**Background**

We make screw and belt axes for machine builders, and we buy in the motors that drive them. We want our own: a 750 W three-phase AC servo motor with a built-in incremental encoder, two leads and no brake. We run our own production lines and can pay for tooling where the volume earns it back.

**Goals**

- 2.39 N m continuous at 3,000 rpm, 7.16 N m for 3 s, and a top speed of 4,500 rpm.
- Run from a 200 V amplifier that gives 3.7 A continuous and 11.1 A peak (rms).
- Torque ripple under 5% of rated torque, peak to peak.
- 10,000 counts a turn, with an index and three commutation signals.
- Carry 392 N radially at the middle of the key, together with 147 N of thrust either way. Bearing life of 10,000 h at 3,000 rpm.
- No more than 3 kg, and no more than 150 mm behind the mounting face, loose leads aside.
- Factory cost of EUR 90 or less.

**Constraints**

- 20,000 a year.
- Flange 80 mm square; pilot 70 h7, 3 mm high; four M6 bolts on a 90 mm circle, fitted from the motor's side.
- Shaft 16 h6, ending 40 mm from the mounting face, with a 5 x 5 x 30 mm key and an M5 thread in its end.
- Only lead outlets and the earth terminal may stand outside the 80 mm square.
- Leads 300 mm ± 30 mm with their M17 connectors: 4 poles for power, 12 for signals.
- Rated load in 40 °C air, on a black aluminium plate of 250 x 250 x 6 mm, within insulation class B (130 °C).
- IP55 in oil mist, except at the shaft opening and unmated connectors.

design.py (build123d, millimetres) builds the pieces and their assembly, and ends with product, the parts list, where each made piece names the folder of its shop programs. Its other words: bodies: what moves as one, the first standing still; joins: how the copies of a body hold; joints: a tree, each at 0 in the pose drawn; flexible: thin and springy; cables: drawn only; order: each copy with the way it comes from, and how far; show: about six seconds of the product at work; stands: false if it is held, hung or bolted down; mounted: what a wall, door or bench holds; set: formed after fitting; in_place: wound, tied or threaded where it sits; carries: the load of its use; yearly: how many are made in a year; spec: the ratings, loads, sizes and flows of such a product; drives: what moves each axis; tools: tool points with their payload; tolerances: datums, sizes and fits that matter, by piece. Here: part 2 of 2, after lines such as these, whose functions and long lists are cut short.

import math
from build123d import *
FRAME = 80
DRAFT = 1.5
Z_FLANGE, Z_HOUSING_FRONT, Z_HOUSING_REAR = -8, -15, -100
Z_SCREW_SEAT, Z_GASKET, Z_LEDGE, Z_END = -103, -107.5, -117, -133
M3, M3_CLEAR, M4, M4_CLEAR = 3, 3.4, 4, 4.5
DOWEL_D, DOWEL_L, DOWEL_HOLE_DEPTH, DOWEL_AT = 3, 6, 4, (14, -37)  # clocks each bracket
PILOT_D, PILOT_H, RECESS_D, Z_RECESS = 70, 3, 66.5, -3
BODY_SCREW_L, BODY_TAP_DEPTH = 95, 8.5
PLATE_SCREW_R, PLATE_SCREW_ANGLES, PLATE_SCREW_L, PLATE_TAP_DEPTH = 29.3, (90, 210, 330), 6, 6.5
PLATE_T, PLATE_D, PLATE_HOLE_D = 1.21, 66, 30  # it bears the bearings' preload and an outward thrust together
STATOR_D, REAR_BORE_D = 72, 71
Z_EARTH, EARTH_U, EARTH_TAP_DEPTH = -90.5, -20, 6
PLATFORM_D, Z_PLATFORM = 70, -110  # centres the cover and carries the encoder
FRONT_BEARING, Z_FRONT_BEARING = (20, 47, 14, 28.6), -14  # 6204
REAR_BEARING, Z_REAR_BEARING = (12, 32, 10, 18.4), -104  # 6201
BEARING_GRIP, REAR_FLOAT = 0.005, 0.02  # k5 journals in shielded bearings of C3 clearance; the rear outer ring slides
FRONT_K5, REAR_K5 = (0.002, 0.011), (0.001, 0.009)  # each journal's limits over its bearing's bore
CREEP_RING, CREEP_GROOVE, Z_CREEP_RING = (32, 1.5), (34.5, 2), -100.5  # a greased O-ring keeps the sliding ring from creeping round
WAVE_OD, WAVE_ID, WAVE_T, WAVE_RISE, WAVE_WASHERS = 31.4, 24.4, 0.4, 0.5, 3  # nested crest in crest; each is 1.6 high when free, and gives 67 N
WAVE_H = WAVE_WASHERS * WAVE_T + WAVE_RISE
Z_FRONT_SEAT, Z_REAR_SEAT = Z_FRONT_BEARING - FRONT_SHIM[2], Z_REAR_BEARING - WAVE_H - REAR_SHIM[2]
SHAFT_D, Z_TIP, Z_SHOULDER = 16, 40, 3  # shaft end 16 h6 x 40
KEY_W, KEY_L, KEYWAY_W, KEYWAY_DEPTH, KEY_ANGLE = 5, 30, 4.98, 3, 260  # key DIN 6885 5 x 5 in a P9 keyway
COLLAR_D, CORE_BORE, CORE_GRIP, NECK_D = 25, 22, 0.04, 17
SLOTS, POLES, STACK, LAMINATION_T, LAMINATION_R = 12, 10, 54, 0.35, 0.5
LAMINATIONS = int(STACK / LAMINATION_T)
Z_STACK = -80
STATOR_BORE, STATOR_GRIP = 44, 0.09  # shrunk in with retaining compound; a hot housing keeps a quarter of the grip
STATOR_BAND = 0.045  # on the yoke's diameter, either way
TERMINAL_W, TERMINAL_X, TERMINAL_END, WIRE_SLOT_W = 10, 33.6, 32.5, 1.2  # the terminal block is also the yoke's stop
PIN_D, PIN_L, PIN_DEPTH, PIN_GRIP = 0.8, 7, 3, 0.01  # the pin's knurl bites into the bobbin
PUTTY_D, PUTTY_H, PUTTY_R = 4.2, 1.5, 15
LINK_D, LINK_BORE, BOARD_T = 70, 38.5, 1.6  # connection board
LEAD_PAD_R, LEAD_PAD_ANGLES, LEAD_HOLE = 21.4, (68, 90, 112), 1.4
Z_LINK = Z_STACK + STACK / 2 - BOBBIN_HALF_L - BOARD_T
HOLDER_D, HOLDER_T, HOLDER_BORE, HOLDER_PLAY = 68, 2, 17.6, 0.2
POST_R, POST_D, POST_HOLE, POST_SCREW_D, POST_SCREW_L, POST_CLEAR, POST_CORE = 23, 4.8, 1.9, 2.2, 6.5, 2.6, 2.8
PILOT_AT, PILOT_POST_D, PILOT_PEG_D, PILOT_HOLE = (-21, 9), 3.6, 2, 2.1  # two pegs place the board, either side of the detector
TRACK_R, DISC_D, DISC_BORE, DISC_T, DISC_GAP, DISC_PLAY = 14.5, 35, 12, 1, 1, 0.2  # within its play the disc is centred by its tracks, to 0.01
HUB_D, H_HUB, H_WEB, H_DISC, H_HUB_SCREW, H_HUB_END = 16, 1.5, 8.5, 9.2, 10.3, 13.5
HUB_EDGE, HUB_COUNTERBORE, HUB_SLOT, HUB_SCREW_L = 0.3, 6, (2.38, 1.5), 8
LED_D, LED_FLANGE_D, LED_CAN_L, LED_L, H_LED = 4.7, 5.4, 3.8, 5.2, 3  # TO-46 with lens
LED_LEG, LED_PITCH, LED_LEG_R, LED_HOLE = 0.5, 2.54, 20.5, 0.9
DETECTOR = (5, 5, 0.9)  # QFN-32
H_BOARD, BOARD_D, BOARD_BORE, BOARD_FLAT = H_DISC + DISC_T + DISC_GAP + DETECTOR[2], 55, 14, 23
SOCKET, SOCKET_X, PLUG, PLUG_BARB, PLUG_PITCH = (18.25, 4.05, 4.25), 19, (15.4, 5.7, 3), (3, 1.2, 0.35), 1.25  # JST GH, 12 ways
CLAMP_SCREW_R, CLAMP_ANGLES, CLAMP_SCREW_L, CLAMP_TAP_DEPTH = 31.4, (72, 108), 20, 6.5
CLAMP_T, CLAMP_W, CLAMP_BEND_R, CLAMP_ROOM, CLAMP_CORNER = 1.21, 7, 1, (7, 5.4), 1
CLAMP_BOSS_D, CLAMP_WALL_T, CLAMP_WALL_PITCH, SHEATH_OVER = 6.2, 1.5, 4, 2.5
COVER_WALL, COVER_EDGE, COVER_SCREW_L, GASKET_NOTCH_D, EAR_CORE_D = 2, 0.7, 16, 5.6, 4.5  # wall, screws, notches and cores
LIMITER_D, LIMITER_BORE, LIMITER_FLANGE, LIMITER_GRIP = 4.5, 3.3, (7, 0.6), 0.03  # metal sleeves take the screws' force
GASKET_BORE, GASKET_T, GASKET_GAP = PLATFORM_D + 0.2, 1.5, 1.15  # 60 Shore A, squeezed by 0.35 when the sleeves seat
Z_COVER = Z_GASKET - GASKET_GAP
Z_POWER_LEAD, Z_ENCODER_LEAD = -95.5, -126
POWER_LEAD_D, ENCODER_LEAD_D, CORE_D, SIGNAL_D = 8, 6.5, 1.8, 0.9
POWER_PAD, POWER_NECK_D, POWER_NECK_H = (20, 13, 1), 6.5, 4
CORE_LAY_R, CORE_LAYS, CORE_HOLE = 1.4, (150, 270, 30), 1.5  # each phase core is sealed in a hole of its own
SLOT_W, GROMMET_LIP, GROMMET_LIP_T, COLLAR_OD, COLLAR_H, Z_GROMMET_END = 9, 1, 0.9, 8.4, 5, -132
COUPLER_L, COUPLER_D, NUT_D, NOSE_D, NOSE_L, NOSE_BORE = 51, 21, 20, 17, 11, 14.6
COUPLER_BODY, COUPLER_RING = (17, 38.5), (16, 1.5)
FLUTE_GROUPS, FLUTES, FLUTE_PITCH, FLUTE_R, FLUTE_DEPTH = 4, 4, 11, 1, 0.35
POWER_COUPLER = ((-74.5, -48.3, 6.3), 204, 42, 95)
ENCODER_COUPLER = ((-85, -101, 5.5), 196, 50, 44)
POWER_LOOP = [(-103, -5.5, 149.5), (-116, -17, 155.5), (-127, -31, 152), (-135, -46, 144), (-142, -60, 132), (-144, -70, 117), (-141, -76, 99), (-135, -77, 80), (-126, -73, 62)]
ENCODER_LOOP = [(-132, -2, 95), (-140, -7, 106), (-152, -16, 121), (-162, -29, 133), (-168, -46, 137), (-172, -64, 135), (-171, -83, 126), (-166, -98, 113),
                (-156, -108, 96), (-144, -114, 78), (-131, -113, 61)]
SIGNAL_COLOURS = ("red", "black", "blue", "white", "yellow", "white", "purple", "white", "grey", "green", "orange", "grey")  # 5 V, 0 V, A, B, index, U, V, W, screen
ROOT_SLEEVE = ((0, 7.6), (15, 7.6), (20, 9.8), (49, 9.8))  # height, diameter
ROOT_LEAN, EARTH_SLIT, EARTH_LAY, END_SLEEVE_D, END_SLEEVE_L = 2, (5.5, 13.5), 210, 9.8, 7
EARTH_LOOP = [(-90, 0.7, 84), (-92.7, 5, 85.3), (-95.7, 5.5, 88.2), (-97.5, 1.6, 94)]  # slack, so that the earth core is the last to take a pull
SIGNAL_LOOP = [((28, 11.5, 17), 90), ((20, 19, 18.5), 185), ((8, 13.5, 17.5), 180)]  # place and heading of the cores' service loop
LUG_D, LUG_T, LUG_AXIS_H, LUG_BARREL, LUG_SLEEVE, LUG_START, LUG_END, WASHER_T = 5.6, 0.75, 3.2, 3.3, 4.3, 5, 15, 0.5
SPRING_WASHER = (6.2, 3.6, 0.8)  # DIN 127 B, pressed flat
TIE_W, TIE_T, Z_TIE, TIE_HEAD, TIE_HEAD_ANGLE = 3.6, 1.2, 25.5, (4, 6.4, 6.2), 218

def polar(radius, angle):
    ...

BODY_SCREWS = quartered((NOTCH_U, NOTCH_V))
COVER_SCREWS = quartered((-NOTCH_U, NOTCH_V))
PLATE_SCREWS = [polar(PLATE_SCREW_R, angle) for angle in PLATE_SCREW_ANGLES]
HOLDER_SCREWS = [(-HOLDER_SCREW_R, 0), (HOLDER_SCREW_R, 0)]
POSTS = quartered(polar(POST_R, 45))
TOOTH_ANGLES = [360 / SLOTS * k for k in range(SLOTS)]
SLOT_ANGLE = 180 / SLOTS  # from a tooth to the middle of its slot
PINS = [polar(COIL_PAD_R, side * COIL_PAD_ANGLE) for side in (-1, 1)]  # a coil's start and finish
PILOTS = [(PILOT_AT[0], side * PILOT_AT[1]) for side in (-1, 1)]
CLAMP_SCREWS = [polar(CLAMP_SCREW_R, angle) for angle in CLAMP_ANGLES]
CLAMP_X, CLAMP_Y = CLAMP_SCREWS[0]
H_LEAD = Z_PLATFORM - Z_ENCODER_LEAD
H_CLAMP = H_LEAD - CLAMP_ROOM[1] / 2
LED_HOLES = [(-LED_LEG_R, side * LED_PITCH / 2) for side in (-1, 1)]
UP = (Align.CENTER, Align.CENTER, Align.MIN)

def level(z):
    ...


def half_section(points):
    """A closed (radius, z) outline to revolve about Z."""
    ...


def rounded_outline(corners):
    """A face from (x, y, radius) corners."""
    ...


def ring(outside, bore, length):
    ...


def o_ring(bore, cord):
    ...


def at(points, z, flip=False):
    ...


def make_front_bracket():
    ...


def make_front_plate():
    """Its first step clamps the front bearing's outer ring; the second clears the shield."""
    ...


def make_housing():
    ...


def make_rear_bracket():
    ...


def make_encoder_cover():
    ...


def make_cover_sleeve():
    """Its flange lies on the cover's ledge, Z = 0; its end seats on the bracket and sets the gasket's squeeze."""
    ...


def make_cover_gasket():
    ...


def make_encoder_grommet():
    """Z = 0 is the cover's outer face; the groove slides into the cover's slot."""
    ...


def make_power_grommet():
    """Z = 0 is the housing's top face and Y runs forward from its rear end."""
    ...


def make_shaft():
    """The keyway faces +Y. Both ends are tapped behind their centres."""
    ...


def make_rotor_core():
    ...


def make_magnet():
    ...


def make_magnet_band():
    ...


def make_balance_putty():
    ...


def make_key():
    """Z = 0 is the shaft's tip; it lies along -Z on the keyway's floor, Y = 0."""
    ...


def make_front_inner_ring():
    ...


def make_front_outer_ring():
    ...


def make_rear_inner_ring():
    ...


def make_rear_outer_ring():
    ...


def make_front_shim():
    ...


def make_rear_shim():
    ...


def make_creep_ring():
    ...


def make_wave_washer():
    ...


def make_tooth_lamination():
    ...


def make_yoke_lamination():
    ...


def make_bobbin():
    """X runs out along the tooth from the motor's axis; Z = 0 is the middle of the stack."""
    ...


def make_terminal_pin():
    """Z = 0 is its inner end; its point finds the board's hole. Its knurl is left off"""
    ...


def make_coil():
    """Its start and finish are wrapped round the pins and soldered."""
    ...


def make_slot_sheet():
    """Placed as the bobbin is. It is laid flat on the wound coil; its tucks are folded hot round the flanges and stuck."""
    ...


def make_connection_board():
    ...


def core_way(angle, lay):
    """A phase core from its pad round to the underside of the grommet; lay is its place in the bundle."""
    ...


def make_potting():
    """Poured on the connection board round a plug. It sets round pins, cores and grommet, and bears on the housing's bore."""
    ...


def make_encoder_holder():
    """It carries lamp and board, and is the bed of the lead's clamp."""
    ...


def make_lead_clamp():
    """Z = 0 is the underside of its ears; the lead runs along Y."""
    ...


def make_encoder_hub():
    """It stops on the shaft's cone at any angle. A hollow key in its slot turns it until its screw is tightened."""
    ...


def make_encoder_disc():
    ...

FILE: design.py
def make_lamp():
    """Infrared LED in a can with a collimating lens; its legs are formed to pass round the disc's rim to the board."""
    with BuildPart() as lamp:
        with Locations((-TRACK_R, 0, H_LED)):
            Cylinder(LED_D / 2, LED_CAN_L, align=UP)
            Cylinder(LED_FLANGE_D / 2, 0.4, align=UP)
            with Locations((0, 0, LED_L)):
                Sphere(LED_D / 2 - 0.3, align=(Align.CENTER, Align.CENTER, Align.MAX))
        for x, y in LED_HOLES:
            with Locations((x, y, HOLDER_T)):
                Box(LED_LEG, LED_LEG, H_BOARD + BOARD_T + 1 - HOLDER_T, align=UP)
                Box(LED_LEG_R - TRACK_R, LED_LEG, LED_LEG, align=(Align.MIN, Align.CENTER, Align.MIN))
            with Locations((-TRACK_R, y, HOLDER_T)):
                Box(LED_LEG, LED_LEG, H_LED - HOLDER_T, align=UP)
    return lamp.part


def make_detector():
    """It hangs under the board, Z = 0, with its window toward the disc."""
    with BuildPart() as detector:
        Box(*DETECTOR, align=(Align.CENTER, Align.CENTER, Align.MAX))
    return detector.part


def make_encoder_board():
    """The hub is reached through its middle; the flat makes room for the lead's clamp."""
    with BuildPart() as board:
        with BuildSketch():
            Circle(BOARD_D / 2)
            with Locations((0, BOARD_FLAT)):
                Rectangle(BOARD_D, BOARD_D, align=(Align.CENTER, Align.MIN), mode=Mode.SUBTRACT)
            for places, diameter in (([(0, 0)], BOARD_BORE), (POSTS, POST_CLEAR), (PILOTS, PILOT_HOLE), (LED_HOLES, LED_HOLE)):
                with Locations(*places):
                    Circle(diameter / 2, mode=Mode.SUBTRACT)
        extrude(amount=BOARD_T)
    return board.part


def make_encoder_socket():
    """Its mouth opens to +Y at Y = 0; the rib keys the plug and the window takes its barb."""
    with BuildPart() as socket:
        Box(*SOCKET, align=(Align.CENTER, Align.MAX, Align.MIN))
        with Locations((0, 0, SOCKET[2] / 2)):
            Box(PLUG[0], PLUG[1], PLUG[2], mode=Mode.SUBTRACT)
            with Locations((PLUG[0] / 2, 0, PLUG[2] / 2)):
                Box(1, PLUG[1] / 2, 1, align=(Align.MAX, Align.MAX, Align.MAX))
        with Locations((0, -PLUG_BARB[1] - 1, SOCKET[2] / 2)):
            Box(PLUG_BARB[0] + 0.4, PLUG_BARB[1] + 0.1, SOCKET[2], align=(Align.CENTER, Align.MIN, Align.MIN), mode=Mode.SUBTRACT)
    return socket.part


def make_encoder_plug():
    with BuildPart() as plug:
        with Locations((0, 0, SOCKET[2] / 2)):
            Box(*PLUG)
            with Locations((PLUG[0] / 2, 0, PLUG[2] / 2)):
                Box(1, PLUG[1], 1, align=(Align.MAX, Align.CENTER, Align.MAX), mode=Mode.SUBTRACT)
        top = (SOCKET[2] + PLUG[2]) / 2
        with BuildSketch(Plane.YZ):
            Polygon((-1 - PLUG_BARB[1], top), (-1, top), (-1, top + PLUG_BARB[2]), align=None)
        extrude(amount=PLUG_BARB[0] / 2, both=True)
    return plug.part


# ---- Leads
def coupler_shell(lead_d):
    """M17 x 1 coupler from nose (Z = 0) to gland nut: interrupted thread, O-ring seat, fluted body, spanner flats."""
    nose, body, nut, groove = NOSE_D / 2, COUPLER_D / 2, NUT_D / 2, COUPLER_RING[0] / 2
    start, end = COUPLER_BODY
    outline = [(NOSE_BORE / 2, 0), (nose - 0.3, 0), (nose, 0.3)]
    for z in range(4, NOSE_L):
        outline += [(nose, z + 0.15), (nose - 0.5, z + 0.5), (nose, z + 0.85)]
    outline += [(nose, NOSE_L), (groove, NOSE_L), (groove, NOSE_L + 1.8), (nut - 0.7, NOSE_L + 1.8), (nut - 0.7, start), (body - 0.4, start), (body, start + 0.4),
                (body, end - 1.5), (nut - 0.6, end), (nut, end + 0.4)]
    for z in (end + 1.6, end + 3.4):
        outline += [(nut, z), (nut - 0.4, z + 0.4), (nut, z + 0.8)]
    outline += [(nut, COUPLER_L - 1.5), (nut - 0.4, COUPLER_L - 0.5), (nut - 1.5, COUPLER_L), (lead_d / 2, COUPLER_L), (lead_d / 2, end), (NOSE_BORE / 2, end)]
    with BuildPart() as shell:
        revolve(half_section(outline), Axis.Z)
        with BuildSketch(level(start)):
            for k in range(FLUTES):
                with PolarLocations(body + FLUTE_R - FLUTE_DEPTH, FLUTE_GROUPS, 180 / FLUTE_GROUPS + (k - (FLUTES - 1) / 2) * FLUTE_PITCH):
                    Circle(FLUTE_R)
        extrude(amount=end - start, mode=Mode.SUBTRACT)
        for radius, low, high, count, turn in ((nut - 1, COUPLER_L - 6.5, COUPLER_L, 2, 90), (nut - 0.7, end - 7.5, end, 2, 0), (nose - 0.55, 0, NOSE_L, 3, 0)):
            with BuildSketch(level(low)):
                with PolarLocations(radius, count, turn):
                    Rectangle(2, NUT_D, align=(Align.MIN, Align.CENTER))
            extrude(amount=high - low, mode=Mode.SUBTRACT)
    return shell.part


def coupler_insert(pins, pin_d):
    with BuildPart() as insert:
        with Locations((0, 0, NOSE_L)):
            Cylinder(NOSE_BORE / 2, COUPLER_BODY[1] - NOSE_L, align=UP)
        with BuildSketch(level(NOSE_L)):
            with PolarLocations(NOSE_BORE / 3.2, pins):
                Circle(pin_d / 2)
            with Locations(polar(NOSE_BORE / 2 - 0.7, 180 / pins)):  # keys the mating plug
                Circle(0.6)
        extrude(amount=3 - NOSE_L)
    return insert.part


def make_power_coupler():
    return coupler_shell(POWER_LEAD_D)


def make_encoder_coupler():
    return coupler_shell(ENCODER_LEAD_D)


def make_power_insert():
    return coupler_insert(4, 1.5)


def make_encoder_insert():
    return coupler_insert(12, 0.6)


def make_coupler_ring():
    return o_ring(*COUPLER_RING)


def make_root_sleeve():
    """Shrunk over the grommet's neck and the lead's sheath; the earth core leaves by the slit."""
    (foot, _), (waist, _), (shoulder, _), (top, _) = ROOT_SLEEVE
    inside = [(POWER_LEAD_D / 2, top), (POWER_LEAD_D / 2, shoulder), (POWER_NECK_D / 2, waist), (POWER_NECK_D / 2, foot)]
    with BuildPart() as sleeve:
        revolve(half_section([(d / 2, z) for z, d in ROOT_SLEEVE] + inside), Axis.Z)
        with BuildSketch(Plane.XZ.rotated((0, 0, EARTH_LAY - 90))):
            with Locations((0, sum(EARTH_SLIT) / 2)):
                SlotOverall(EARTH_SLIT[1] - EARTH_SLIT[0] + 2, CORE_D + 1.6, rotation=90)
        extrude(amount=-POWER_LEAD_D, mode=Mode.SUBTRACT)
    return sleeve.part


def make_end_sleeve():
    return ring(END_SLEEVE_D, POWER_LEAD_D, END_SLEEVE_L)


def make_earth_lug():
    """The ring lies on Z = 0; the barrel is cranked up along +X, over the grommet's pad."""
    with BuildPart() as lug:
        with BuildSketch():
            Circle(LUG_D / 2)
            Rectangle(LUG_START - 0.3, 2.4, align=(Align.MIN, Align.CENTER))
            Circle(1.6, mode=Mode.SUBTRACT)
        extrude(amount=LUG_T)
        with Locations((LUG_START - 0.3, 0)):
            Box(LUG_T, 2.4, LUG_AXIS_H - CORE_D / 2, align=(Align.MAX, Align.CENTER, Align.MIN))
        with BuildSketch(Plane.YZ.offset(LUG_START - 1)):
            with Locations((0, LUG_AXIS_H)):
                Circle(LUG_BARREL / 2)
                Circle(CORE_D / 2, mode=Mode.SUBTRACT)
        extrude(amount=LUG_START)
    return lug.part


def make_lug_sleeve():
    return ring(LUG_SLEEVE, LUG_BARREL, LUG_END - LUG_START)


def key_hull(grow):
    """The outline round shaft end and key."""
    with BuildSketch() as hull:
        with BuildLine():
            corner = (KEY_W / 2, SHAFT_D / 2 - KEYWAY_DEPTH + KEY_W)
            touch = polar(SHAFT_D / 2, math.degrees(math.atan2(corner[1], corner[0]) - math.acos(SHAFT_D / 2 / math.hypot(*corner))))
            Polyline(touch, corner, (-corner[0], corner[1]), (-touch[0], touch[1]))
            ThreePointArc((-touch[0], touch[1]), (0, -SHAFT_D / 2), touch)
        make_face()
        if grow:
            offset(amount=grow)
    return hull.sketch


def make_key_tie():
    """Keeps the key in until a hub is fitted."""
    with BuildPart() as tie:
        with BuildSketch():
            add(key_hull(TIE_T))
            add(key_hull(0), mode=Mode.SUBTRACT)
        extrude(amount=TIE_W / 2, both=True)
        with Locations(Rot(0, 0, TIE_HEAD_ANGLE) * Pos(SHAFT_D / 2 + 0.3, 0)):
            Box(*TIE_HEAD, align=(Align.MIN, Align.CENTER, Align.CENTER))
        fillet(tie.edges().filter_by(lambda edge: abs(edge.length - TIE_HEAD[2]) < 1e-6), 1)
    return tie.part


# ---- Standard fasteners
def pan_screw(d, length, head_d, head_h):
    with BuildPart() as screw:
        revolve(Plane.XZ * rounded_outline([(0, -length, 0), (d / 2 - 0.3, -length, 0), (d / 2, 0.3 - length, 0), (d / 2, 0, 0), (head_d / 2, 0, 0),
                                            (head_d / 2, head_h, head_h * 0.6), (0, head_h, 0)]), Axis.Z)
        with BuildSketch(level(head_h)):
            Rectangle(d, d / 4.5)
            Rectangle(d / 4.5, d)
        extrude(amount=-0.6 * head_h, mode=Mode.SUBTRACT)
    return screw.part


def make_short_screw():
    return pan_screw(M3, PLATE_SCREW_L, 5.6, 2.4)


def make_cover_screw():
    return pan_screw(M3, COVER_SCREW_L, 5.6, 2.4)


def make_clamp_screw():
    return pan_screw(M3, CLAMP_SCREW_L, 5.6, 2.4)


def make_board_screw():
    return pan_screw(POST_SCREW_D, POST_SCREW_L, 4.2, 1.8)


def cap_screw(d, length, head_d, key):
    with BuildPart() as screw:
        revolve(half_section([(0, -length), (0.38 * d, -length), (d / 2, 0.12 * d - length), (d / 2, 0), (head_d / 2, 0), (head_d / 2, 0.9 * d), (0.45 * head_d, d), (0, d)]), Axis.Z)
        with BuildSketch(level(d)):
            RegularPolygon(key / 2, 6, major_radius=False)
        extrude(amount=-0.55 * d, mode=Mode.SUBTRACT)
    return screw.part


def make_body_screw():
    return cap_screw(M4, BODY_SCREW_L, 7, 3)


def make_hub_screw():
    return cap_screw(M3, HUB_SCREW_L, 5.5, 2.5)


def make_washer():
    return ring(7, 3.2, WASHER_T)


def make_earth_washer():
    with BuildPart() as washer:
        add(ring(*SPRING_WASHER))
        with Locations(Location((SPRING_WASHER[0] / 2, 0, SPRING_WASHER[2] / 2), (30, 0, 0))):
            Box(SPRING_WASHER[0] / 2, 0.25, SPRING_WASHER[0] / 2, mode=Mode.SUBTRACT)
    return washer.part


def make_dowel():
    with BuildPart() as dowel:
        Cylinder(DOWEL_D / 2, DOWEL_L, align=UP)
        chamfer(dowel.edges().filter_by(GeomType.CIRCLE), 0.3)
    return dowel.part


# ---- Places
AXIS_H = FRAME / 2
MOTOR = Location(Plane((0, 0, AXIS_H), (0, 1, 0), (1, 0, 0)))
ROTOR = MOTOR * Rot(0, 0, KEY_ANGLE - 90)
REARWARD = Location((0, 0, Z_PLATFORM), (0, 180, 0))
ENCODER, HUB = MOTOR * REARWARD, ROTOR * REARWARD
BOARD_TOP = ENCODER * Pos(0, 0, H_BOARD + BOARD_T)
SOCKET_PLACE = BOARD_TOP * Location((SOCKET_X, 0, 0), (0, 0, -90))
POWER_OUTLET = Location((Z_HOUSING_REAR, 0, FRAME), (0, 0, -90))
POWER_ROOT = Location((Z_POWER_LEAD, 0, FRAME + POWER_PAD[2]), (ROOT_LEAN, -ROOT_LEAN, -90))
ENCODER_OUTLET = Pos(Z_ENCODER_LEAD, 0, FRAME - (Z_COVER - Z_ENCODER_LEAD) * math.tan(math.radians(DRAFT))) * Rot(0, -DRAFT, 0) * Rot(0, 0, -90)
EARTH = Location((Z_EARTH, EARTH_U, FRAME), (0, 0, 90))


def coupler_place(nose, bearing, slope, roll):
    return Pos(*nose) * Rot(0, 0, bearing) * Rot(0, 90 - slope, 0) * Rot(0, 0, roll)


POWER_END, ENCODER_END = coupler_place(*POWER_COUPLER), coupler_place(*ENCODER_COUPLER)

if __name__ == "__main__":
    tooth, yoke, bobbin, coil, magnet = make_tooth_lamination(), make_yoke_lamination(), make_bobbin(), make_coil(), make_magnet()
    short_screw, cover_screw, board_screw, body_screw = make_short_screw(), make_cover_screw(), make_board_screw(), make_body_screw()
    washer, dowel, coupler_ring, slot_sheet, putty = make_washer(), make_dowel(), make_coupler_ring(), make_slot_sheet(), make_balance_putty()
    pin, cover_sleeve, clamp_screw, wave_washer = make_terminal_pin(), make_cover_sleeve(), make_clamp_screw(), make_wave_washer()
    layers = [MOTOR * Pos(0, 0, Z_STACK + k * LAMINATION_T) for k in range(LAMINATIONS)]
    teeth = [MOTOR * Location((0, 0, Z_STACK + STACK / 2), (0, 0, angle)) for angle in TOOTH_ANGLES]
    assembly = Compound(children=[
        MOTOR * make_housing(),  # Housing-1
        MOTOR * make_front_bracket(),  # Front bracket-1
        MOTOR * make_rear_bracket(),  # Rear bracket-1
        MOTOR * make_front_plate(),  # Front plate-1
        *[MOTOR * place * short_screw for place in at(PLATE_SCREWS, Z_RECESS + PLATE_T)],  # Plate screw
        *[MOTOR * place * body_screw for place in at(BODY_SCREWS, Z_SCREW_SEAT, flip=True)],  # Body screw
        *[MOTOR * Pos(*DOWEL_AT, z - DOWEL_L / 2) * dowel for z in (Z_HOUSING_FRONT, Z_HOUSING_REAR)],  # Dowel
        *[place * tooth for place in layers],  # Tooth lamination
        *[place * yoke for place in layers],  # Yoke lamination
        *[place * bobbin for place in teeth],  # Bobbin
        *[place * seat * pin for place in teeth for seat in at(PINS, PIN_DEPTH - TERMINAL_END, flip=True)],  # Terminal pin
        *[place * coil for place in teeth],  # Coil
        *[place * Rot(turn, 0, 0) * slot_sheet for place in teeth for turn in (0, 180)],  # Slot sheet
        MOTOR * Pos(0, 0, Z_LINK) * make_connection_board(),  # Connection board-1
        MOTOR * make_potting(),  # Potting-1
        ROTOR * make_shaft(),  # Shaft-1
        ROTOR * Pos(0, SHAFT_D / 2 - KEYWAY_DEPTH, Z_TIP) * make_key(),  # Key-1
        ROTOR * Pos(0, 0, Z_TIE) * make_key_tie(),  # Key tie-1
        ROTOR * Pos(0, 0, Z_STACK) * make_rotor_core(),  # Rotor core-1
        *[ROTOR * Location((0, 0, Z_STACK), (0, 0, 360 / POLES * k)) * magnet for k in range(POLES)],  # Magnet
        ROTOR * Pos(0, 0, Z_STACK) * make_magnet_band(),  # Magnet band-1
        *[ROTOR * place * putty for place in at([(PUTTY_R, 0)], Z_STACK + STACK) + at([(0, -PUTTY_R)], Z_STACK, flip=True)],  # Balance putty
        MOTOR * Pos(0, 0, Z_FRONT_BEARING) * make_front_inner_ring(),  # Front inner ring-1
        MOTOR * Pos(0, 0, Z_FRONT_BEARING) * make_front_outer_ring(),  # Front outer ring-1
        MOTOR * Pos(0, 0, Z_REAR_BEARING) * make_rear_inner_ring(),  # Rear inner ring-1
        MOTOR * Pos(0, 0, Z_REAR_BEARING) * make_rear_outer_ring(),  # Rear outer ring-1
        *[MOTOR * Pos(0, 0, Z_REAR_BEARING - WAVE_H + k * WAVE_T) * wave_washer for k in range(WAVE_WASHERS)],  # Wave washer
        MOTOR * Pos(0, 0, Z_CREEP_RING) * make_creep_ring(),  # Creep ring-1
        MOTOR * Pos(0, 0, Z_FRONT_SEAT) * make_front_shim(),  # Front shim-1
        MOTOR * Pos(0, 0, Z_REAR_SEAT) * make_rear_shim(),  # Rear shim-1
        ENCODER * make_encoder_holder(),  # Encoder holder-1
        *[ENCODER * place * washer for place in at(HOLDER_SCREWS, HOLDER_T)],  # Holder washer
        *[ENCODER * place * short_screw for place in at(HOLDER_SCREWS, HOLDER_T + WASHER_T)],  # Holder screw
        ENCODER * make_lamp(),  # Lamp-1
        HUB * make_encoder_hub(),  # Encoder hub-1
        HUB * Pos(0, 0, H_HUB_SCREW) * make_hub_screw(),  # Hub screw-1
        HUB * Pos(0, 0, H_DISC) * make_encoder_disc(),  # Encoder disc-1
        ENCODER * Pos(0, 0, H_BOARD) * make_encoder_board(),  # Encoder board-1
        ENCODER * Pos(-TRACK_R, 0, H_BOARD) * make_detector(),  # Detector-1
        *[BOARD_TOP * place * board_screw for place in at(POSTS, 0)],  # Board screw
        SOCKET_PLACE * make_encoder_socket(),  # Encoder socket-1
        SOCKET_PLACE * make_encoder_plug(),  # Encoder plug-1
        ENCODER * Pos(0, CLAMP_Y, H_CLAMP) * make_lead_clamp(),  # Lead clamp-1
        *[ENCODER * place * clamp_screw for place in at(CLAMP_SCREWS, H_CLAMP + CLAMP_T)],  # Clamp screw
        MOTOR * Pos(0, 0, (Z_GASKET + Z_COVER - GASKET_T) / 2) * make_cover_gasket(),  # Cover gasket-1
        MOTOR * make_encoder_cover(),  # Encoder cover-1
        *[MOTOR * place * cover_sleeve for place in at(COVER_SCREWS, Z_LEDGE, flip=True)],  # Cover sleeve
        *[MOTOR * place * cover_screw for place in at(COVER_SCREWS, Z_LEDGE - LIMITER_FLANGE[1], flip=True)],  # Cover screw
        ENCODER_OUTLET * make_encoder_grommet(),  # Encoder grommet-1
        POWER_OUTLET * make_power_grommet(),  # Power grommet-1
        POWER_ROOT * make_root_sleeve(),  # Root sleeve-1
        EARTH * make_earth_lug(),  # Earth lug-1
        EARTH * Location((LUG_START, 0, LUG_AXIS_H), (0, 90, 0)) * make_lug_sleeve(),  # Lug sleeve-1
        EARTH * Pos(0, 0, LUG_T) * make_earth_washer(),  # Earth washer-1
        EARTH * Pos(0, 0, LUG_T + SPRING_WASHER[2]) * short_screw,  # Earth screw-1
        POWER_END * make_power_coupler(),  # Power coupler-1
        POWER_END * make_power_insert(),  # Power insert-1
        POWER_END * Pos(0, 0, COUPLER_L) * make_end_sleeve(),  # End sleeve-1
        ENCODER_END * make_encoder_coupler(),  # Encoder coupler-1
        ENCODER_END * make_encoder_insert(),  # Encoder insert-1
        *[place * Pos(0, 0, NOSE_L + 0.9) * coupler_ring for place in (POWER_END, ENCODER_END)],  # Coupler ring
    ])


def copies(name, count):
    return [f"{name}-{k + 1}" for k in range(count)]


def spot(place, x, y, z):
    return (place * Pos(x, y, z)).position


def lead(d, finish, points, fixed):
    """A cable on the stator through the points; fixed gives its direction, by index, where something guides it."""
    points = [Vector(point) for point in points]
    ways = [None, *((b - a).normalized() + (c - b).normalized() for a, b, c in zip(points, points[1:], points[2:])), None]
    for index, way in fixed.items():
        ways[index] = Vector(way)
    return {"d": d, "finish": finish, "through": [["stator", [round(v, 2) for v in point], [round(v, 3) for v in way.normalized()]] for point, way in zip(points, ways)]}


def heading(place, way):
    return spot(place, *way) - place.position


def phase_core(angle, lay, finish):
    """From its pad on the connection board through potting and grommet into the lead's sheath."""
    way, steps = core_way(angle, lay), [k / 4 for k in range(5)]
    points = [spot(MOTOR, *(way @ t)) for t in steps] + [spot(POWER_ROOT, *polar(CORE_LAY_R, lay), height) for height in (0, SHEATH_H + 2)]
    return lead(CORE_D, finish, points, {**{k: heading(MOTOR, way % t) for k, t in enumerate(steps)}, -2: ABOVE, -1: ABOVE})


def signal_core(pin, colour):
    """From its contact in the plug, round the service loop, into the encoder lead's sheath."""
    across, row, layer = pin - (len(SIGNAL_COLOURS) - 1) / 2, pin // 3 - 1.5, pin % 3 - 1
    stations = [(Pos(*place) * Rot(0, 0, angle - 90)) for place, angle in (*SIGNAL_LOOP, (SHEATH_END, 90), ((0, CLAMP_Y, H_LEAD), 90))]
    points = [spot(SOCKET_PLACE, across * PLUG_PITCH, PLUG[1] / 2, SOCKET[2] / 2), *(spot(ENCODER * station, row, 0, layer) for station in stations)]
    ways = [heading(place, (0, 1, 0)) for place in (SOCKET_PLACE, *(ENCODER * station for station in stations))]
    return lead(SIGNAL_D, f"{colour} plastic", points, dict(enumerate(ways)))


def backward(place):
    """The direction of the place's -Z."""
    return place.position - spot(place, 0, 0, 1)


def journal(bearing, station, limits):
    """A bearing's seat on the shaft, with its limits taken from the size as drawn."""
    bore, _, width, _ = bearing
    return {"at": [(bore + BEARING_GRIP) / 2, 0, station + width / 2], "size": [round(limit - BEARING_GRIP, 3) for limit in limits]}


def put(*names, way, travel):
    return {"put": list(names), "from": list(way), "travel": travel}


def outward(angle):
    return (0, *polar(1, angle))


FRONT, REAR, ABOVE = (1, 0, 0), (-1, 0, 0), (0, 0, 1)
SHEATH_H, SLEEVE_H = ROOT_SLEEVE[2][0], ROOT_SLEEVE[3][0]
SHEATH_END = (0, CLAMP_Y - CLAMP_W / 2 - SHEATH_OVER, H_LEAD)
TEETH, YOKES, BOBBINS, COILS, MAGNETS = copies("Tooth lamination", LAMINATIONS), copies("Yoke lamination", LAMINATIONS), copies("Bobbin", SLOTS), copies("Coil", SLOTS), copies("Magnet", POLES)
SHEETS, TERMINALS, PUTTIES, SLEEVES = copies("Slot sheet", 2 * SLOTS), copies("Terminal pin", 2 * SLOTS), copies("Balance putty", 2), copies("Cover sleeve", 4)
POWER_UNIT, ENCODER_UNIT = "M17 power coupler, 4 pins, 630 V, 14 A", "M17 signal coupler, 12 pins, 60 V, 3 A"
LUG_UNIT = "crimp ring terminal M3, cranked, black nylon sleeve, 0.5-1.5 mm2"

product = {
    "name": "AC servo motor 750 W",
    "yearly": 20000,
    "pieces": {
        "Housing": {"folder": "housing", "material": "aluminium 6063-T6", "finish": "aluminium"},
        "Front bracket": {"folder": "front_bracket", "material": "aluminium A380", "finish": "aluminium"},
        "Rear bracket": {"folder": "rear_bracket", "material": "aluminium A380", "finish": "aluminium"},
        "Front plate": {"folder": "front_plate", "material": "steel DC01", "finish": "zinc steel"},
        "Tooth lamination": {"folder": "tooth_lamination", "material": "electrical steel M270-35A", "finish": "steel"},
        "Yoke lamination": {"folder": "yoke_lamination", "material": "electrical steel M270-35A", "finish": "steel"},
        "Bobbin": {"folder": "bobbin", "material": "PBT-GF30 V0", "finish": "#e8dfc4 plastic"},
        "Slot sheet": {"folder": "slot_sheet", "material": "PET", "finish": "white plastic", "set": True},
        "Connection board": {"folder": "connection_board", "material": "FR4", "finish": "green plastic"},
        "Shaft": {"folder": "shaft", "material": "steel C45", "finish": "bright steel"},
        "Rotor core": {"folder": "rotor_core", "material": "sintered steel", "finish": "steel"},
        "Encoder holder": {"folder": "encoder_holder", "material": "PBT-GF30", "finish": "black plastic"},
        "Encoder hub": {"folder": "encoder_hub", "material": "brass C360", "finish": "brass"},
        "Encoder board": {"folder": "encoder_board", "material": "FR4", "finish": "green plastic"},
        "Lead clamp": {"folder": "lead_clamp", "material": "steel DC01", "finish": "zinc steel"},
        "Encoder cover": {"folder": "encoder_cover", "material": "PBT-GF30 V0", "finish": "#1f5599 plastic"},
        "Cover gasket": {"folder": "cover_gasket", "material": "rubber FKM", "finish": "black rubber"},
        "Encoder grommet": {"folder": "encoder_grommet", "material": "rubber FKM", "finish": "black rubber"},
        "Power grommet": {"folder": "power_grommet", "material": "rubber FKM", "finish": "black rubber"},
        "Coil": {"bought": "enamelled copper wire 0.65 mm, class F, 42 turns", "material": "copper", "finish": "copper", "grams": 17},
        "Terminal pin": {"bought": "bobbin terminal pin 0.8 x 7, knurled, tinned brass", "material": "brass", "finish": "tin", "grams": 0.03},
        "Potting": {"bought": "filled epoxy potting resin, thixotropic, class F", "material": "epoxy", "finish": "black plastic", "grams": 37},
        "Magnet": {"bought": "arc magnet NdFeB N42SH, R21.3 x R17.3 x 54, 32 deg, nickel plated", "material": "neodymium", "finish": "nickel", "grams": 17.5},
        "Magnet band": {"bought": "resin-filled glass banding tape 0.2 mm", "material": "glass fibre tape", "finish": "#d9c68a plastic", "grams": 2.7},
        "Balance putty": {"bought": "two-part balancing putty", "material": "epoxy", "finish": "#3f7fb5 plastic", "grams": 0.04},

        # Both bearings are ordered with two shields and C3 clearance: 6204-2Z/C3 and 6201-2Z/C3.
        "Front inner ring": {"bought": "BEARING 6204", "grams": 30},
        "Front outer ring": {"bought": "BEARING 6204", "grams": 76},
        "Rear inner ring": {"bought": "BEARING 6201", "grams": 10},
        "Rear outer ring": {"bought": "BEARING 6201", "grams": 27},
        "Wave washer": {"bought": "wave spring washer for bearing 6201, 31.4 x 24.4 x 0.4, 67 N", "material": "spring steel", "finish": "bright steel", "grams": 0.96, "flexible": True},
        "Creep ring": {"bought": "ORING 32x1.5", "material": "rubber FKM", "finish": "black rubber"},
        "Front shim": {"bought": "shim ring 37 x 47 x 0.3, steel, DIN 988", "material": "steel strip, cold rolled", "finish": "steel", "grams": 1.5},
        "Rear shim": {"bought": "shim ring 22 x 32 x 0.2, steel, DIN 988", "material": "steel strip, cold rolled", "finish": "steel", "grams": 0.65},
        "Key": {"bought": "parallel key DIN6885 AB 5 x 5 x 30, steel C45", "material": "steel C45", "finish": "bright steel", "grams": 5.8},
        "Key tie": {"bought": "cable tie 3.6 x 140, nylon, 180 N", "material": "pa66", "finish": "black plastic", "grams": 0.5, "flexible": True},
        "Encoder disc": {"bought": "glass code disc 35 x 12 x 1, 625 lines, index and 10-pole commutation tracks", "material": "glass", "finish": "clear", "grams": 2.1},
        "Lamp": {"bought": "infrared encoder LED TO-46, collimating lens +-1.8 deg, 850 nm, 50 mA, 125 C, formed legs", "material": "steel", "finish": "nickel", "grams": 0.35},
        "Detector": {"bought": "phased-array encoder IC, 4-fold interpolation, index, U, V, W, lamp control, gap 0.5 to 2, alignment +-0.2, QFN-32, 5 V, 120 C",
                     "material": "epoxy", "finish": "black plastic", "grams": 0.05},
        "Encoder socket": {"bought": "JST GH socket SM12B-GHS-TB, 12 ways, 1 A, 105 C", "material": "PA6", "finish": "#e8dfc4 plastic", "grams": 0.4},
        "Encoder plug": {"bought": "JST GH plug GHR-12V-S, 12 ways, 1 A, 105 C", "material": "PA6", "finish": "white plastic", "grams": 0.3},
        "Power coupler": {"bought": POWER_UNIT, "material": "zinc", "finish": "nickel", "grams": 42},
        "Power insert": {"bought": POWER_UNIT, "material": "PA6", "finish": "black plastic", "grams": 7},
        "Encoder coupler": {"bought": ENCODER_UNIT, "material": "zinc", "finish": "nickel", "grams": 43},
        "Encoder insert": {"bought": ENCODER_UNIT, "material": "PA6", "finish": "black plastic", "grams": 7},
        "Coupler ring": {"bought": "ORING 16x1.5", "finish": "black rubber"},
        "Root sleeve": {"bought": "heat-shrink tubing 12/4, 49 long", "material": "polyolefin rubber", "finish": "#303032 rubber", "grams": 1.1},
        "End sleeve": {"bought": "heat-shrink tubing 12/4, 7 long", "material": "polyolefin rubber", "finish": "#303032 rubber", "grams": 0.2},
        "Earth lug": {"bought": LUG_UNIT, "material": "copper, tinned", "finish": "tin", "grams": 0.45},
        "Lug sleeve": {"bought": LUG_UNIT, "material": "pa66", "finish": "black plastic", "grams": 0.08},
        "Earth screw": {"bought": "ISO7045 M3x6", "finish": "zinc steel"},
        "Earth washer": {"bought": "spring lock washer M3, DIN 127 B, 3.1 x 6.2 x 0.8", "material": "zinc steel", "finish": "zinc steel", "grams": 0.114},
        # The earth screw goes in dry, to conduct; the other machine screws go in with thread locker.
        "Plate screw": {"bought": "ISO7045 M3x6", "finish": "zinc steel"},
        "Holder screw": {"bought": "ISO7045 M3x6"},
        "Holder washer": {"bought": "ISO7089 M3"},
        "Cover screw": {"bought": "ISO7045 M3x16", "finish": "zinc steel"},
        "Cover sleeve": {"bought": "flanged compression limiter M3, 4.5 x 9.5, knurled brass", "material": "brass", "finish": "nickel", "grams": 0.73},
        "Clamp screw": {"bought": "ISO7045 M3x20"},
        "Board screw": {"bought": "TAPPING 2.2x6.5"},
        "Body screw": {"bought": "ISO4762 M4x95", "finish": "blackened steel"},
        "Hub screw": {"bought": "ISO4762 M3x8"},
        "Dowel": {"bought": "ISO2338 3x6"},
    },
    "bodies": {
        "stator": ["Housing-1"],
        "rotor": ["Shaft-1", "Key-1", "Key tie-1", "Rotor core-1", *MAGNETS, "Magnet band-1", *PUTTIES, "Front inner ring-1", "Rear inner ring-1",
                  "Encoder hub-1", "Hub screw-1", "Encoder disc-1"],
    },
    "joins": [
        *[[a, b, "glue"] for stack in (TEETH, YOKES) for a, b in zip(stack, stack[1:])],  # bonding varnish, baked in the stack
        *[[a, b, "press"] for a, b in zip(TEETH, YOKES)],
        *[[name, "Housing-1", "press"] for name in YOKES],  # the warmed housing shrinks on, keyed and bonded
        *[[a, b, "linked"] for a, b in zip(COILS, BOBBINS)],
        *[[name, BOBBINS[k // 2], "glue"] for k, name in enumerate(SHEETS)],
        *[[name, BOBBINS[k // 2], "press"] for k, name in enumerate(TERMINALS)],
        *[[name, COILS[k // 2], "solder"] for k, name in enumerate(TERMINALS)],
        *[[name, "Connection board-1", "solder"] for name in TERMINALS],
        *[["Potting-1", name, "glue"] for name in ("Housing-1", "Connection board-1")],
        *[[name, "Encoder cover-1", "press"] for name in SLEEVES],
        ["Rotor core-1", "Shaft-1", "press"],
        *[[name, "Rotor core-1", "glue"] for name in MAGNETS],
        *[["Magnet band-1", name, "glue"] for name in MAGNETS],
        *[[name, "Rotor core-1", "glue"] for name in PUTTIES],
        ["Front inner ring-1", "Shaft-1", "press"],
        ["Rear inner ring-1", "Shaft-1", "press"],
        ["Key-1", "Shaft-1", "press"],
        ["Key tie-1", "Shaft-1", "tie"],
        ["Dowel-1", "Front bracket-1", "press"],
        ["Dowel-2", "Rear bracket-1", "press"],
        ["Encoder disc-1", "Encoder hub-1", "glue"],
        ["Lamp-1", "Encoder holder-1", "glue"],
        *[[name, "Encoder board-1", "solder"] for name in ("Lamp-1", "Detector-1", "Encoder socket-1")],
        ["Encoder plug-1", "Encoder socket-1", "snap"],
        ["Root sleeve-1", "Power grommet-1", "press"],  # heat shrinks it on
    ],
    # The pilot, and the fits that must stay tight: bearings and core on the shaft, stator in the housing.
    "tolerances": {
        "Front bracket": {"features": [{"at": [PILOT_D / 2, 0, PILOT_H / 2], "size": "h7"}]},
        "Shaft": {"features": [journal(FRONT_BEARING, Z_FRONT_BEARING, FRONT_K5), journal(REAR_BEARING, Z_REAR_BEARING, REAR_K5)]},
        "Rotor core": {"features": [{"at": [CORE_BORE / 2, 0, STACK / 2], "size": "JS7"}]},
        "Housing": {"features": [{"at": [STATOR_D / 2, 0, Z_STACK + STACK / 2], "size": "JS7"}]},
        "Yoke lamination": {"features": [{"at": [(STATOR_D + STATOR_GRIP) / 2, 0, LAMINATION_T / 2], "size": [-STATOR_BAND, STATOR_BAND]}]},
    },
    "joints": [{"name": "shaft", "type": "hinge", "on": "stator", "moves": "rotor", "at": [0, 0, AXIS_H], "axis": [1, 0, 0]}],
    "drives": [{"joint": "shaft", "by": ["Coil-1", "Magnet-1"], "rated": 2.39, "peak": 7.16, "speed": 27000, "brake": False}],
    "tools": [{"on": "Shaft-1", "at": [Z_TIP - KEY_L / 2, 0, AXIS_H], "payload_kg": 40}],  # no carried mass, but a side load of 392 N from a belt or pinion
    # Supply: the amplifier is a unit of its own and is left out; its fuses and overload model protect the motor, and a contactor on its supply is the stop circuit.
    # Motor rail: 200 V three-phase from the amplifier, 3.7 A rated, 11.1 A for 3 s. Power coupler, cores U, V, W (0.75 mm2, XLPE, 150 C, which the potting bonds to),
    #   connection board, 24 pins, twelve coils, star point. The fourth core earths the coupler's shell, and the housing at the lug.
    # Encoder rail: 5 V, 0.1 A from the amplifier. Encoder coupler, encoder lead (cross-linked sheath, 125 C), plug, board; the board feeds lamp and detector
    #   and returns A, B and index as line-driver pairs, and U, V, W for commutation. There is no brake, fan or thermostat.
    "cables": [
        lead(POWER_LEAD_D, "black plastic",
             [spot(POWER_ROOT, 0, 0, SHEATH_H), spot(POWER_ROOT, 0, 0, SLEEVE_H), *POWER_LOOP, spot(POWER_END, 0, 0, COUPLER_L + END_SLEEVE_L), spot(POWER_END, 0, 0, COUPLER_BODY[1])],
             {0: -backward(POWER_ROOT), 1: -backward(POWER_ROOT), -2: backward(POWER_END), -1: backward(POWER_END)}),
        *[phase_core(angle, lay, f"{colour} plastic") for angle, lay, colour in zip(LEAD_PAD_ANGLES, CORE_LAYS, ("red", "white", "blue"))],
        lead(CORE_D, "#9ab82e plastic",
             [spot(EARTH, LUG_START + 2, 0, LUG_AXIS_H), spot(EARTH, LUG_END, 0, LUG_AXIS_H), *EARTH_LOOP,
              *(spot(POWER_ROOT, *polar(1.6 * CORE_LAY_R, EARTH_LAY), height) for height in (SHEATH_H - 2, SHEATH_H + 2))],
             {0: (0, 1, 0), 1: (0, 1, 0), -2: ABOVE, -1: ABOVE}),
        lead(ENCODER_LEAD_D, "black rubber",
             [spot(ENCODER, *SHEATH_END), spot(ENCODER, 0, CLAMP_Y + CLAMP_W / 2, H_LEAD), spot(ENCODER_OUTLET, 0, 0, COLLAR_H - 1), *ENCODER_LOOP,
              spot(ENCODER_END, 0, 0, COUPLER_L), spot(ENCODER_END, 0, 0, COUPLER_BODY[1])],
             {0: ABOVE, 1: ABOVE, 2: (-0.25, -0.08, 1), -2: backward(ENCODER_END), -1: backward(ENCODER_END)}),
        *[signal_core(pin, colour) for pin, colour in enumerate(SIGNAL_COLOURS)],
    ],
    "order": [
        {"put": [TEETH[0]]},
        *[put(name, way=FRONT, travel=5) for name in TEETH[1:]],
        *[step for k, angle in enumerate(TOOTH_ANGLES) for step in (
            {"group": f"pole {k + 1}", "steps": [
                {"put": [BOBBINS[k]]},
                put(*TERMINALS[2 * k:2 * k + 2], way=REAR, travel=8),
                {"put": [COILS[k]], "in_place": "wound"},
                put(SHEETS[2 * k], way=outward(angle + 90 + SLOT_ANGLE), travel=8),
                put(SHEETS[2 * k + 1], way=outward(angle - 90 - SLOT_ANGLE), travel=8)]},
            put(f"@pole {k + 1}", way=outward(angle), travel=15))],
        put("Connection board-1", way=REAR, travel=10),  # soldered to the pins, it holds the poles on their teeth
        {"group": "yoke", "steps": [{"put": [YOKES[0]]}, *[put(name, way=FRONT, travel=5) for name in YOKES[1:]]]},
        put("@yoke", way=FRONT, travel=70),  # at 160 C, with the star on a mandrel: over the bobbins' noses, down to their terminal blocks
        put("Housing-1", way=REAR, travel=90),  # after the winding is tested and varnished
        put("Power grommet-1", way=REAR, travel=20),  # the phase cores are already through it
        {"put": ["Potting-1"], "in_place": "poured"},
        {"group": "front end", "steps": [
            {"put": ["Front bracket-1"]},
            put("Dowel-1", way=REAR, travel=10),
            put("Front shim-1", way=FRONT, travel=25),
            put("Front outer ring-1", "Front inner ring-1", way=FRONT, travel=25),
            put("Front plate-1", way=FRONT, travel=15),
            put(*copies("Plate screw", 3), way=FRONT, travel=15)]},
        {"group": "rotor", "steps": [
            {"put": ["Shaft-1"]},
            put("Rotor core-1", way=REAR, travel=100),
            *[put(name, way=outward(KEY_ANGLE - 90 + 360 / POLES * k), travel=10) for k, name in enumerate(MAGNETS)],
            {"put": ["Magnet band-1"], "in_place": "wound"},
            put(PUTTIES[0], way=FRONT, travel=5),
            put(PUTTIES[1], way=REAR, travel=5),
            put("Rear outer ring-1", "Rear inner ring-1", way=REAR, travel=30),
            put("@front end", way=FRONT, travel=65)]},  # pressed on by the inner ring, through the plate's hole
        put("@rotor", way=FRONT, travel=115),
        {"group": "rear end", "steps": [{"put": ["Rear bracket-1"]}, put("Dowel-2", way=FRONT, travel=10),
                                        *[put(name, way=FRONT, travel=20) for name in ("Rear shim-1", *copies("Wave washer", WAVE_WASHERS))],
                                        {"put": ["Creep ring-1"], "in_place": "opened"}]},
        put("@rear end", way=REAR, travel=35),
        put(*copies("Body screw", 4), way=REAR, travel=105),
        {"group": "holder", "steps": [{"put": ["Encoder holder-1"]}, put("Lamp-1", way=REAR, travel=15)]},
        put("@holder", way=REAR, travel=20),
        put(*copies("Holder washer", 2), way=REAR, travel=20),
        put(*copies("Holder screw", 2), way=REAR, travel=25),
        {"group": "code wheel", "steps": [{"put": ["Encoder hub-1"]}, put("Encoder disc-1", way=REAR, travel=10)]},
        put("@code wheel", way=REAR, travel=20),
        {"group": "board", "steps": [{"put": ["Encoder board-1"]}, put("Detector-1", way=FRONT, travel=10), put("Encoder socket-1", way=REAR, travel=10)]},
        put("@board", way=REAR, travel=15),
        put(*copies("Board screw", 4), way=REAR, travel=15),
        # Direct current holds the rotor while the hub is turned, through the board, to the edge of track U; then its screw locks it.
        put("Hub screw-1", way=REAR, travel=15),
        put("Cover gasket-1", way=REAR, travel=25),
        put("Encoder plug-1", way=heading(SOCKET_PLACE, (0, 1, 0)), travel=15),
        put("Encoder grommet-1", way=ABOVE, travel=15),  # it comes on the lead, and the cover's slot slides over it
        put("Lead clamp-1", way=REAR, travel=15),
        put(*copies("Clamp screw", 2), way=REAR, travel=25),
        {"group": "cover", "steps": [{"put": ["Encoder cover-1"]}, put(*SLEEVES, way=REAR, travel=30)]},
        put("@cover", way=REAR, travel=30),
        put(*copies("Cover screw", 4), way=REAR, travel=35),
        put("Root sleeve-1", way=ABOVE, travel=10),
        put("Earth lug-1", "Lug sleeve-1", way=ABOVE, travel=10),
        put("Earth washer-1", way=ABOVE, travel=10),
        put("Earth screw-1", way=ABOVE, travel=15),
        put("End sleeve-1", way=(0, -1, 0), travel=30),
        put("Power coupler-1", "Power insert-1", way=(0, -1, 0), travel=30),
        put("Encoder coupler-1", "Encoder insert-1", way=(0, -1, 0), travel=30),
        {"put": ["Coupler ring-1"], "in_place": "opened"},  # stretched over the nose
        {"put": ["Coupler ring-2"], "in_place": "opened"},
        put("Key-1", way=outward(KEY_ANGLE), travel=10),
        {"put": ["Key tie-1"], "in_place": "tied"},
    ],
    "show": [
        {"move": {"shaft": 90}, "seconds": 0.7},
        {"move": {"shaft": 180}, "seconds": 0.7},
        {"move": {"shaft": 1260}, "seconds": 2.6, "steady": True},
        {"move": {"shaft": 0}, "seconds": 2},
    ],
    "carries": [{"on": ["Shaft-1"], "newtons": 392}],
    "mounted": ["Front bracket-1"],
    "stands": False,
    # IP55 leaves out the shaft's opening and the unmated couplers.
    "spec": {"grams": 2600, "volts": 200, "watts": 750, "ip": 55, "mates": [["Front bracket-1", "PCD 90"]],
             "loads": [{"joint": "shaft", "newton_metres": 7.16}, {"on": "Shaft-1", "newtons": 147, "way": [-1, 0, 0], "at": [Z_TIP, 0, AXIS_H]}]},
}
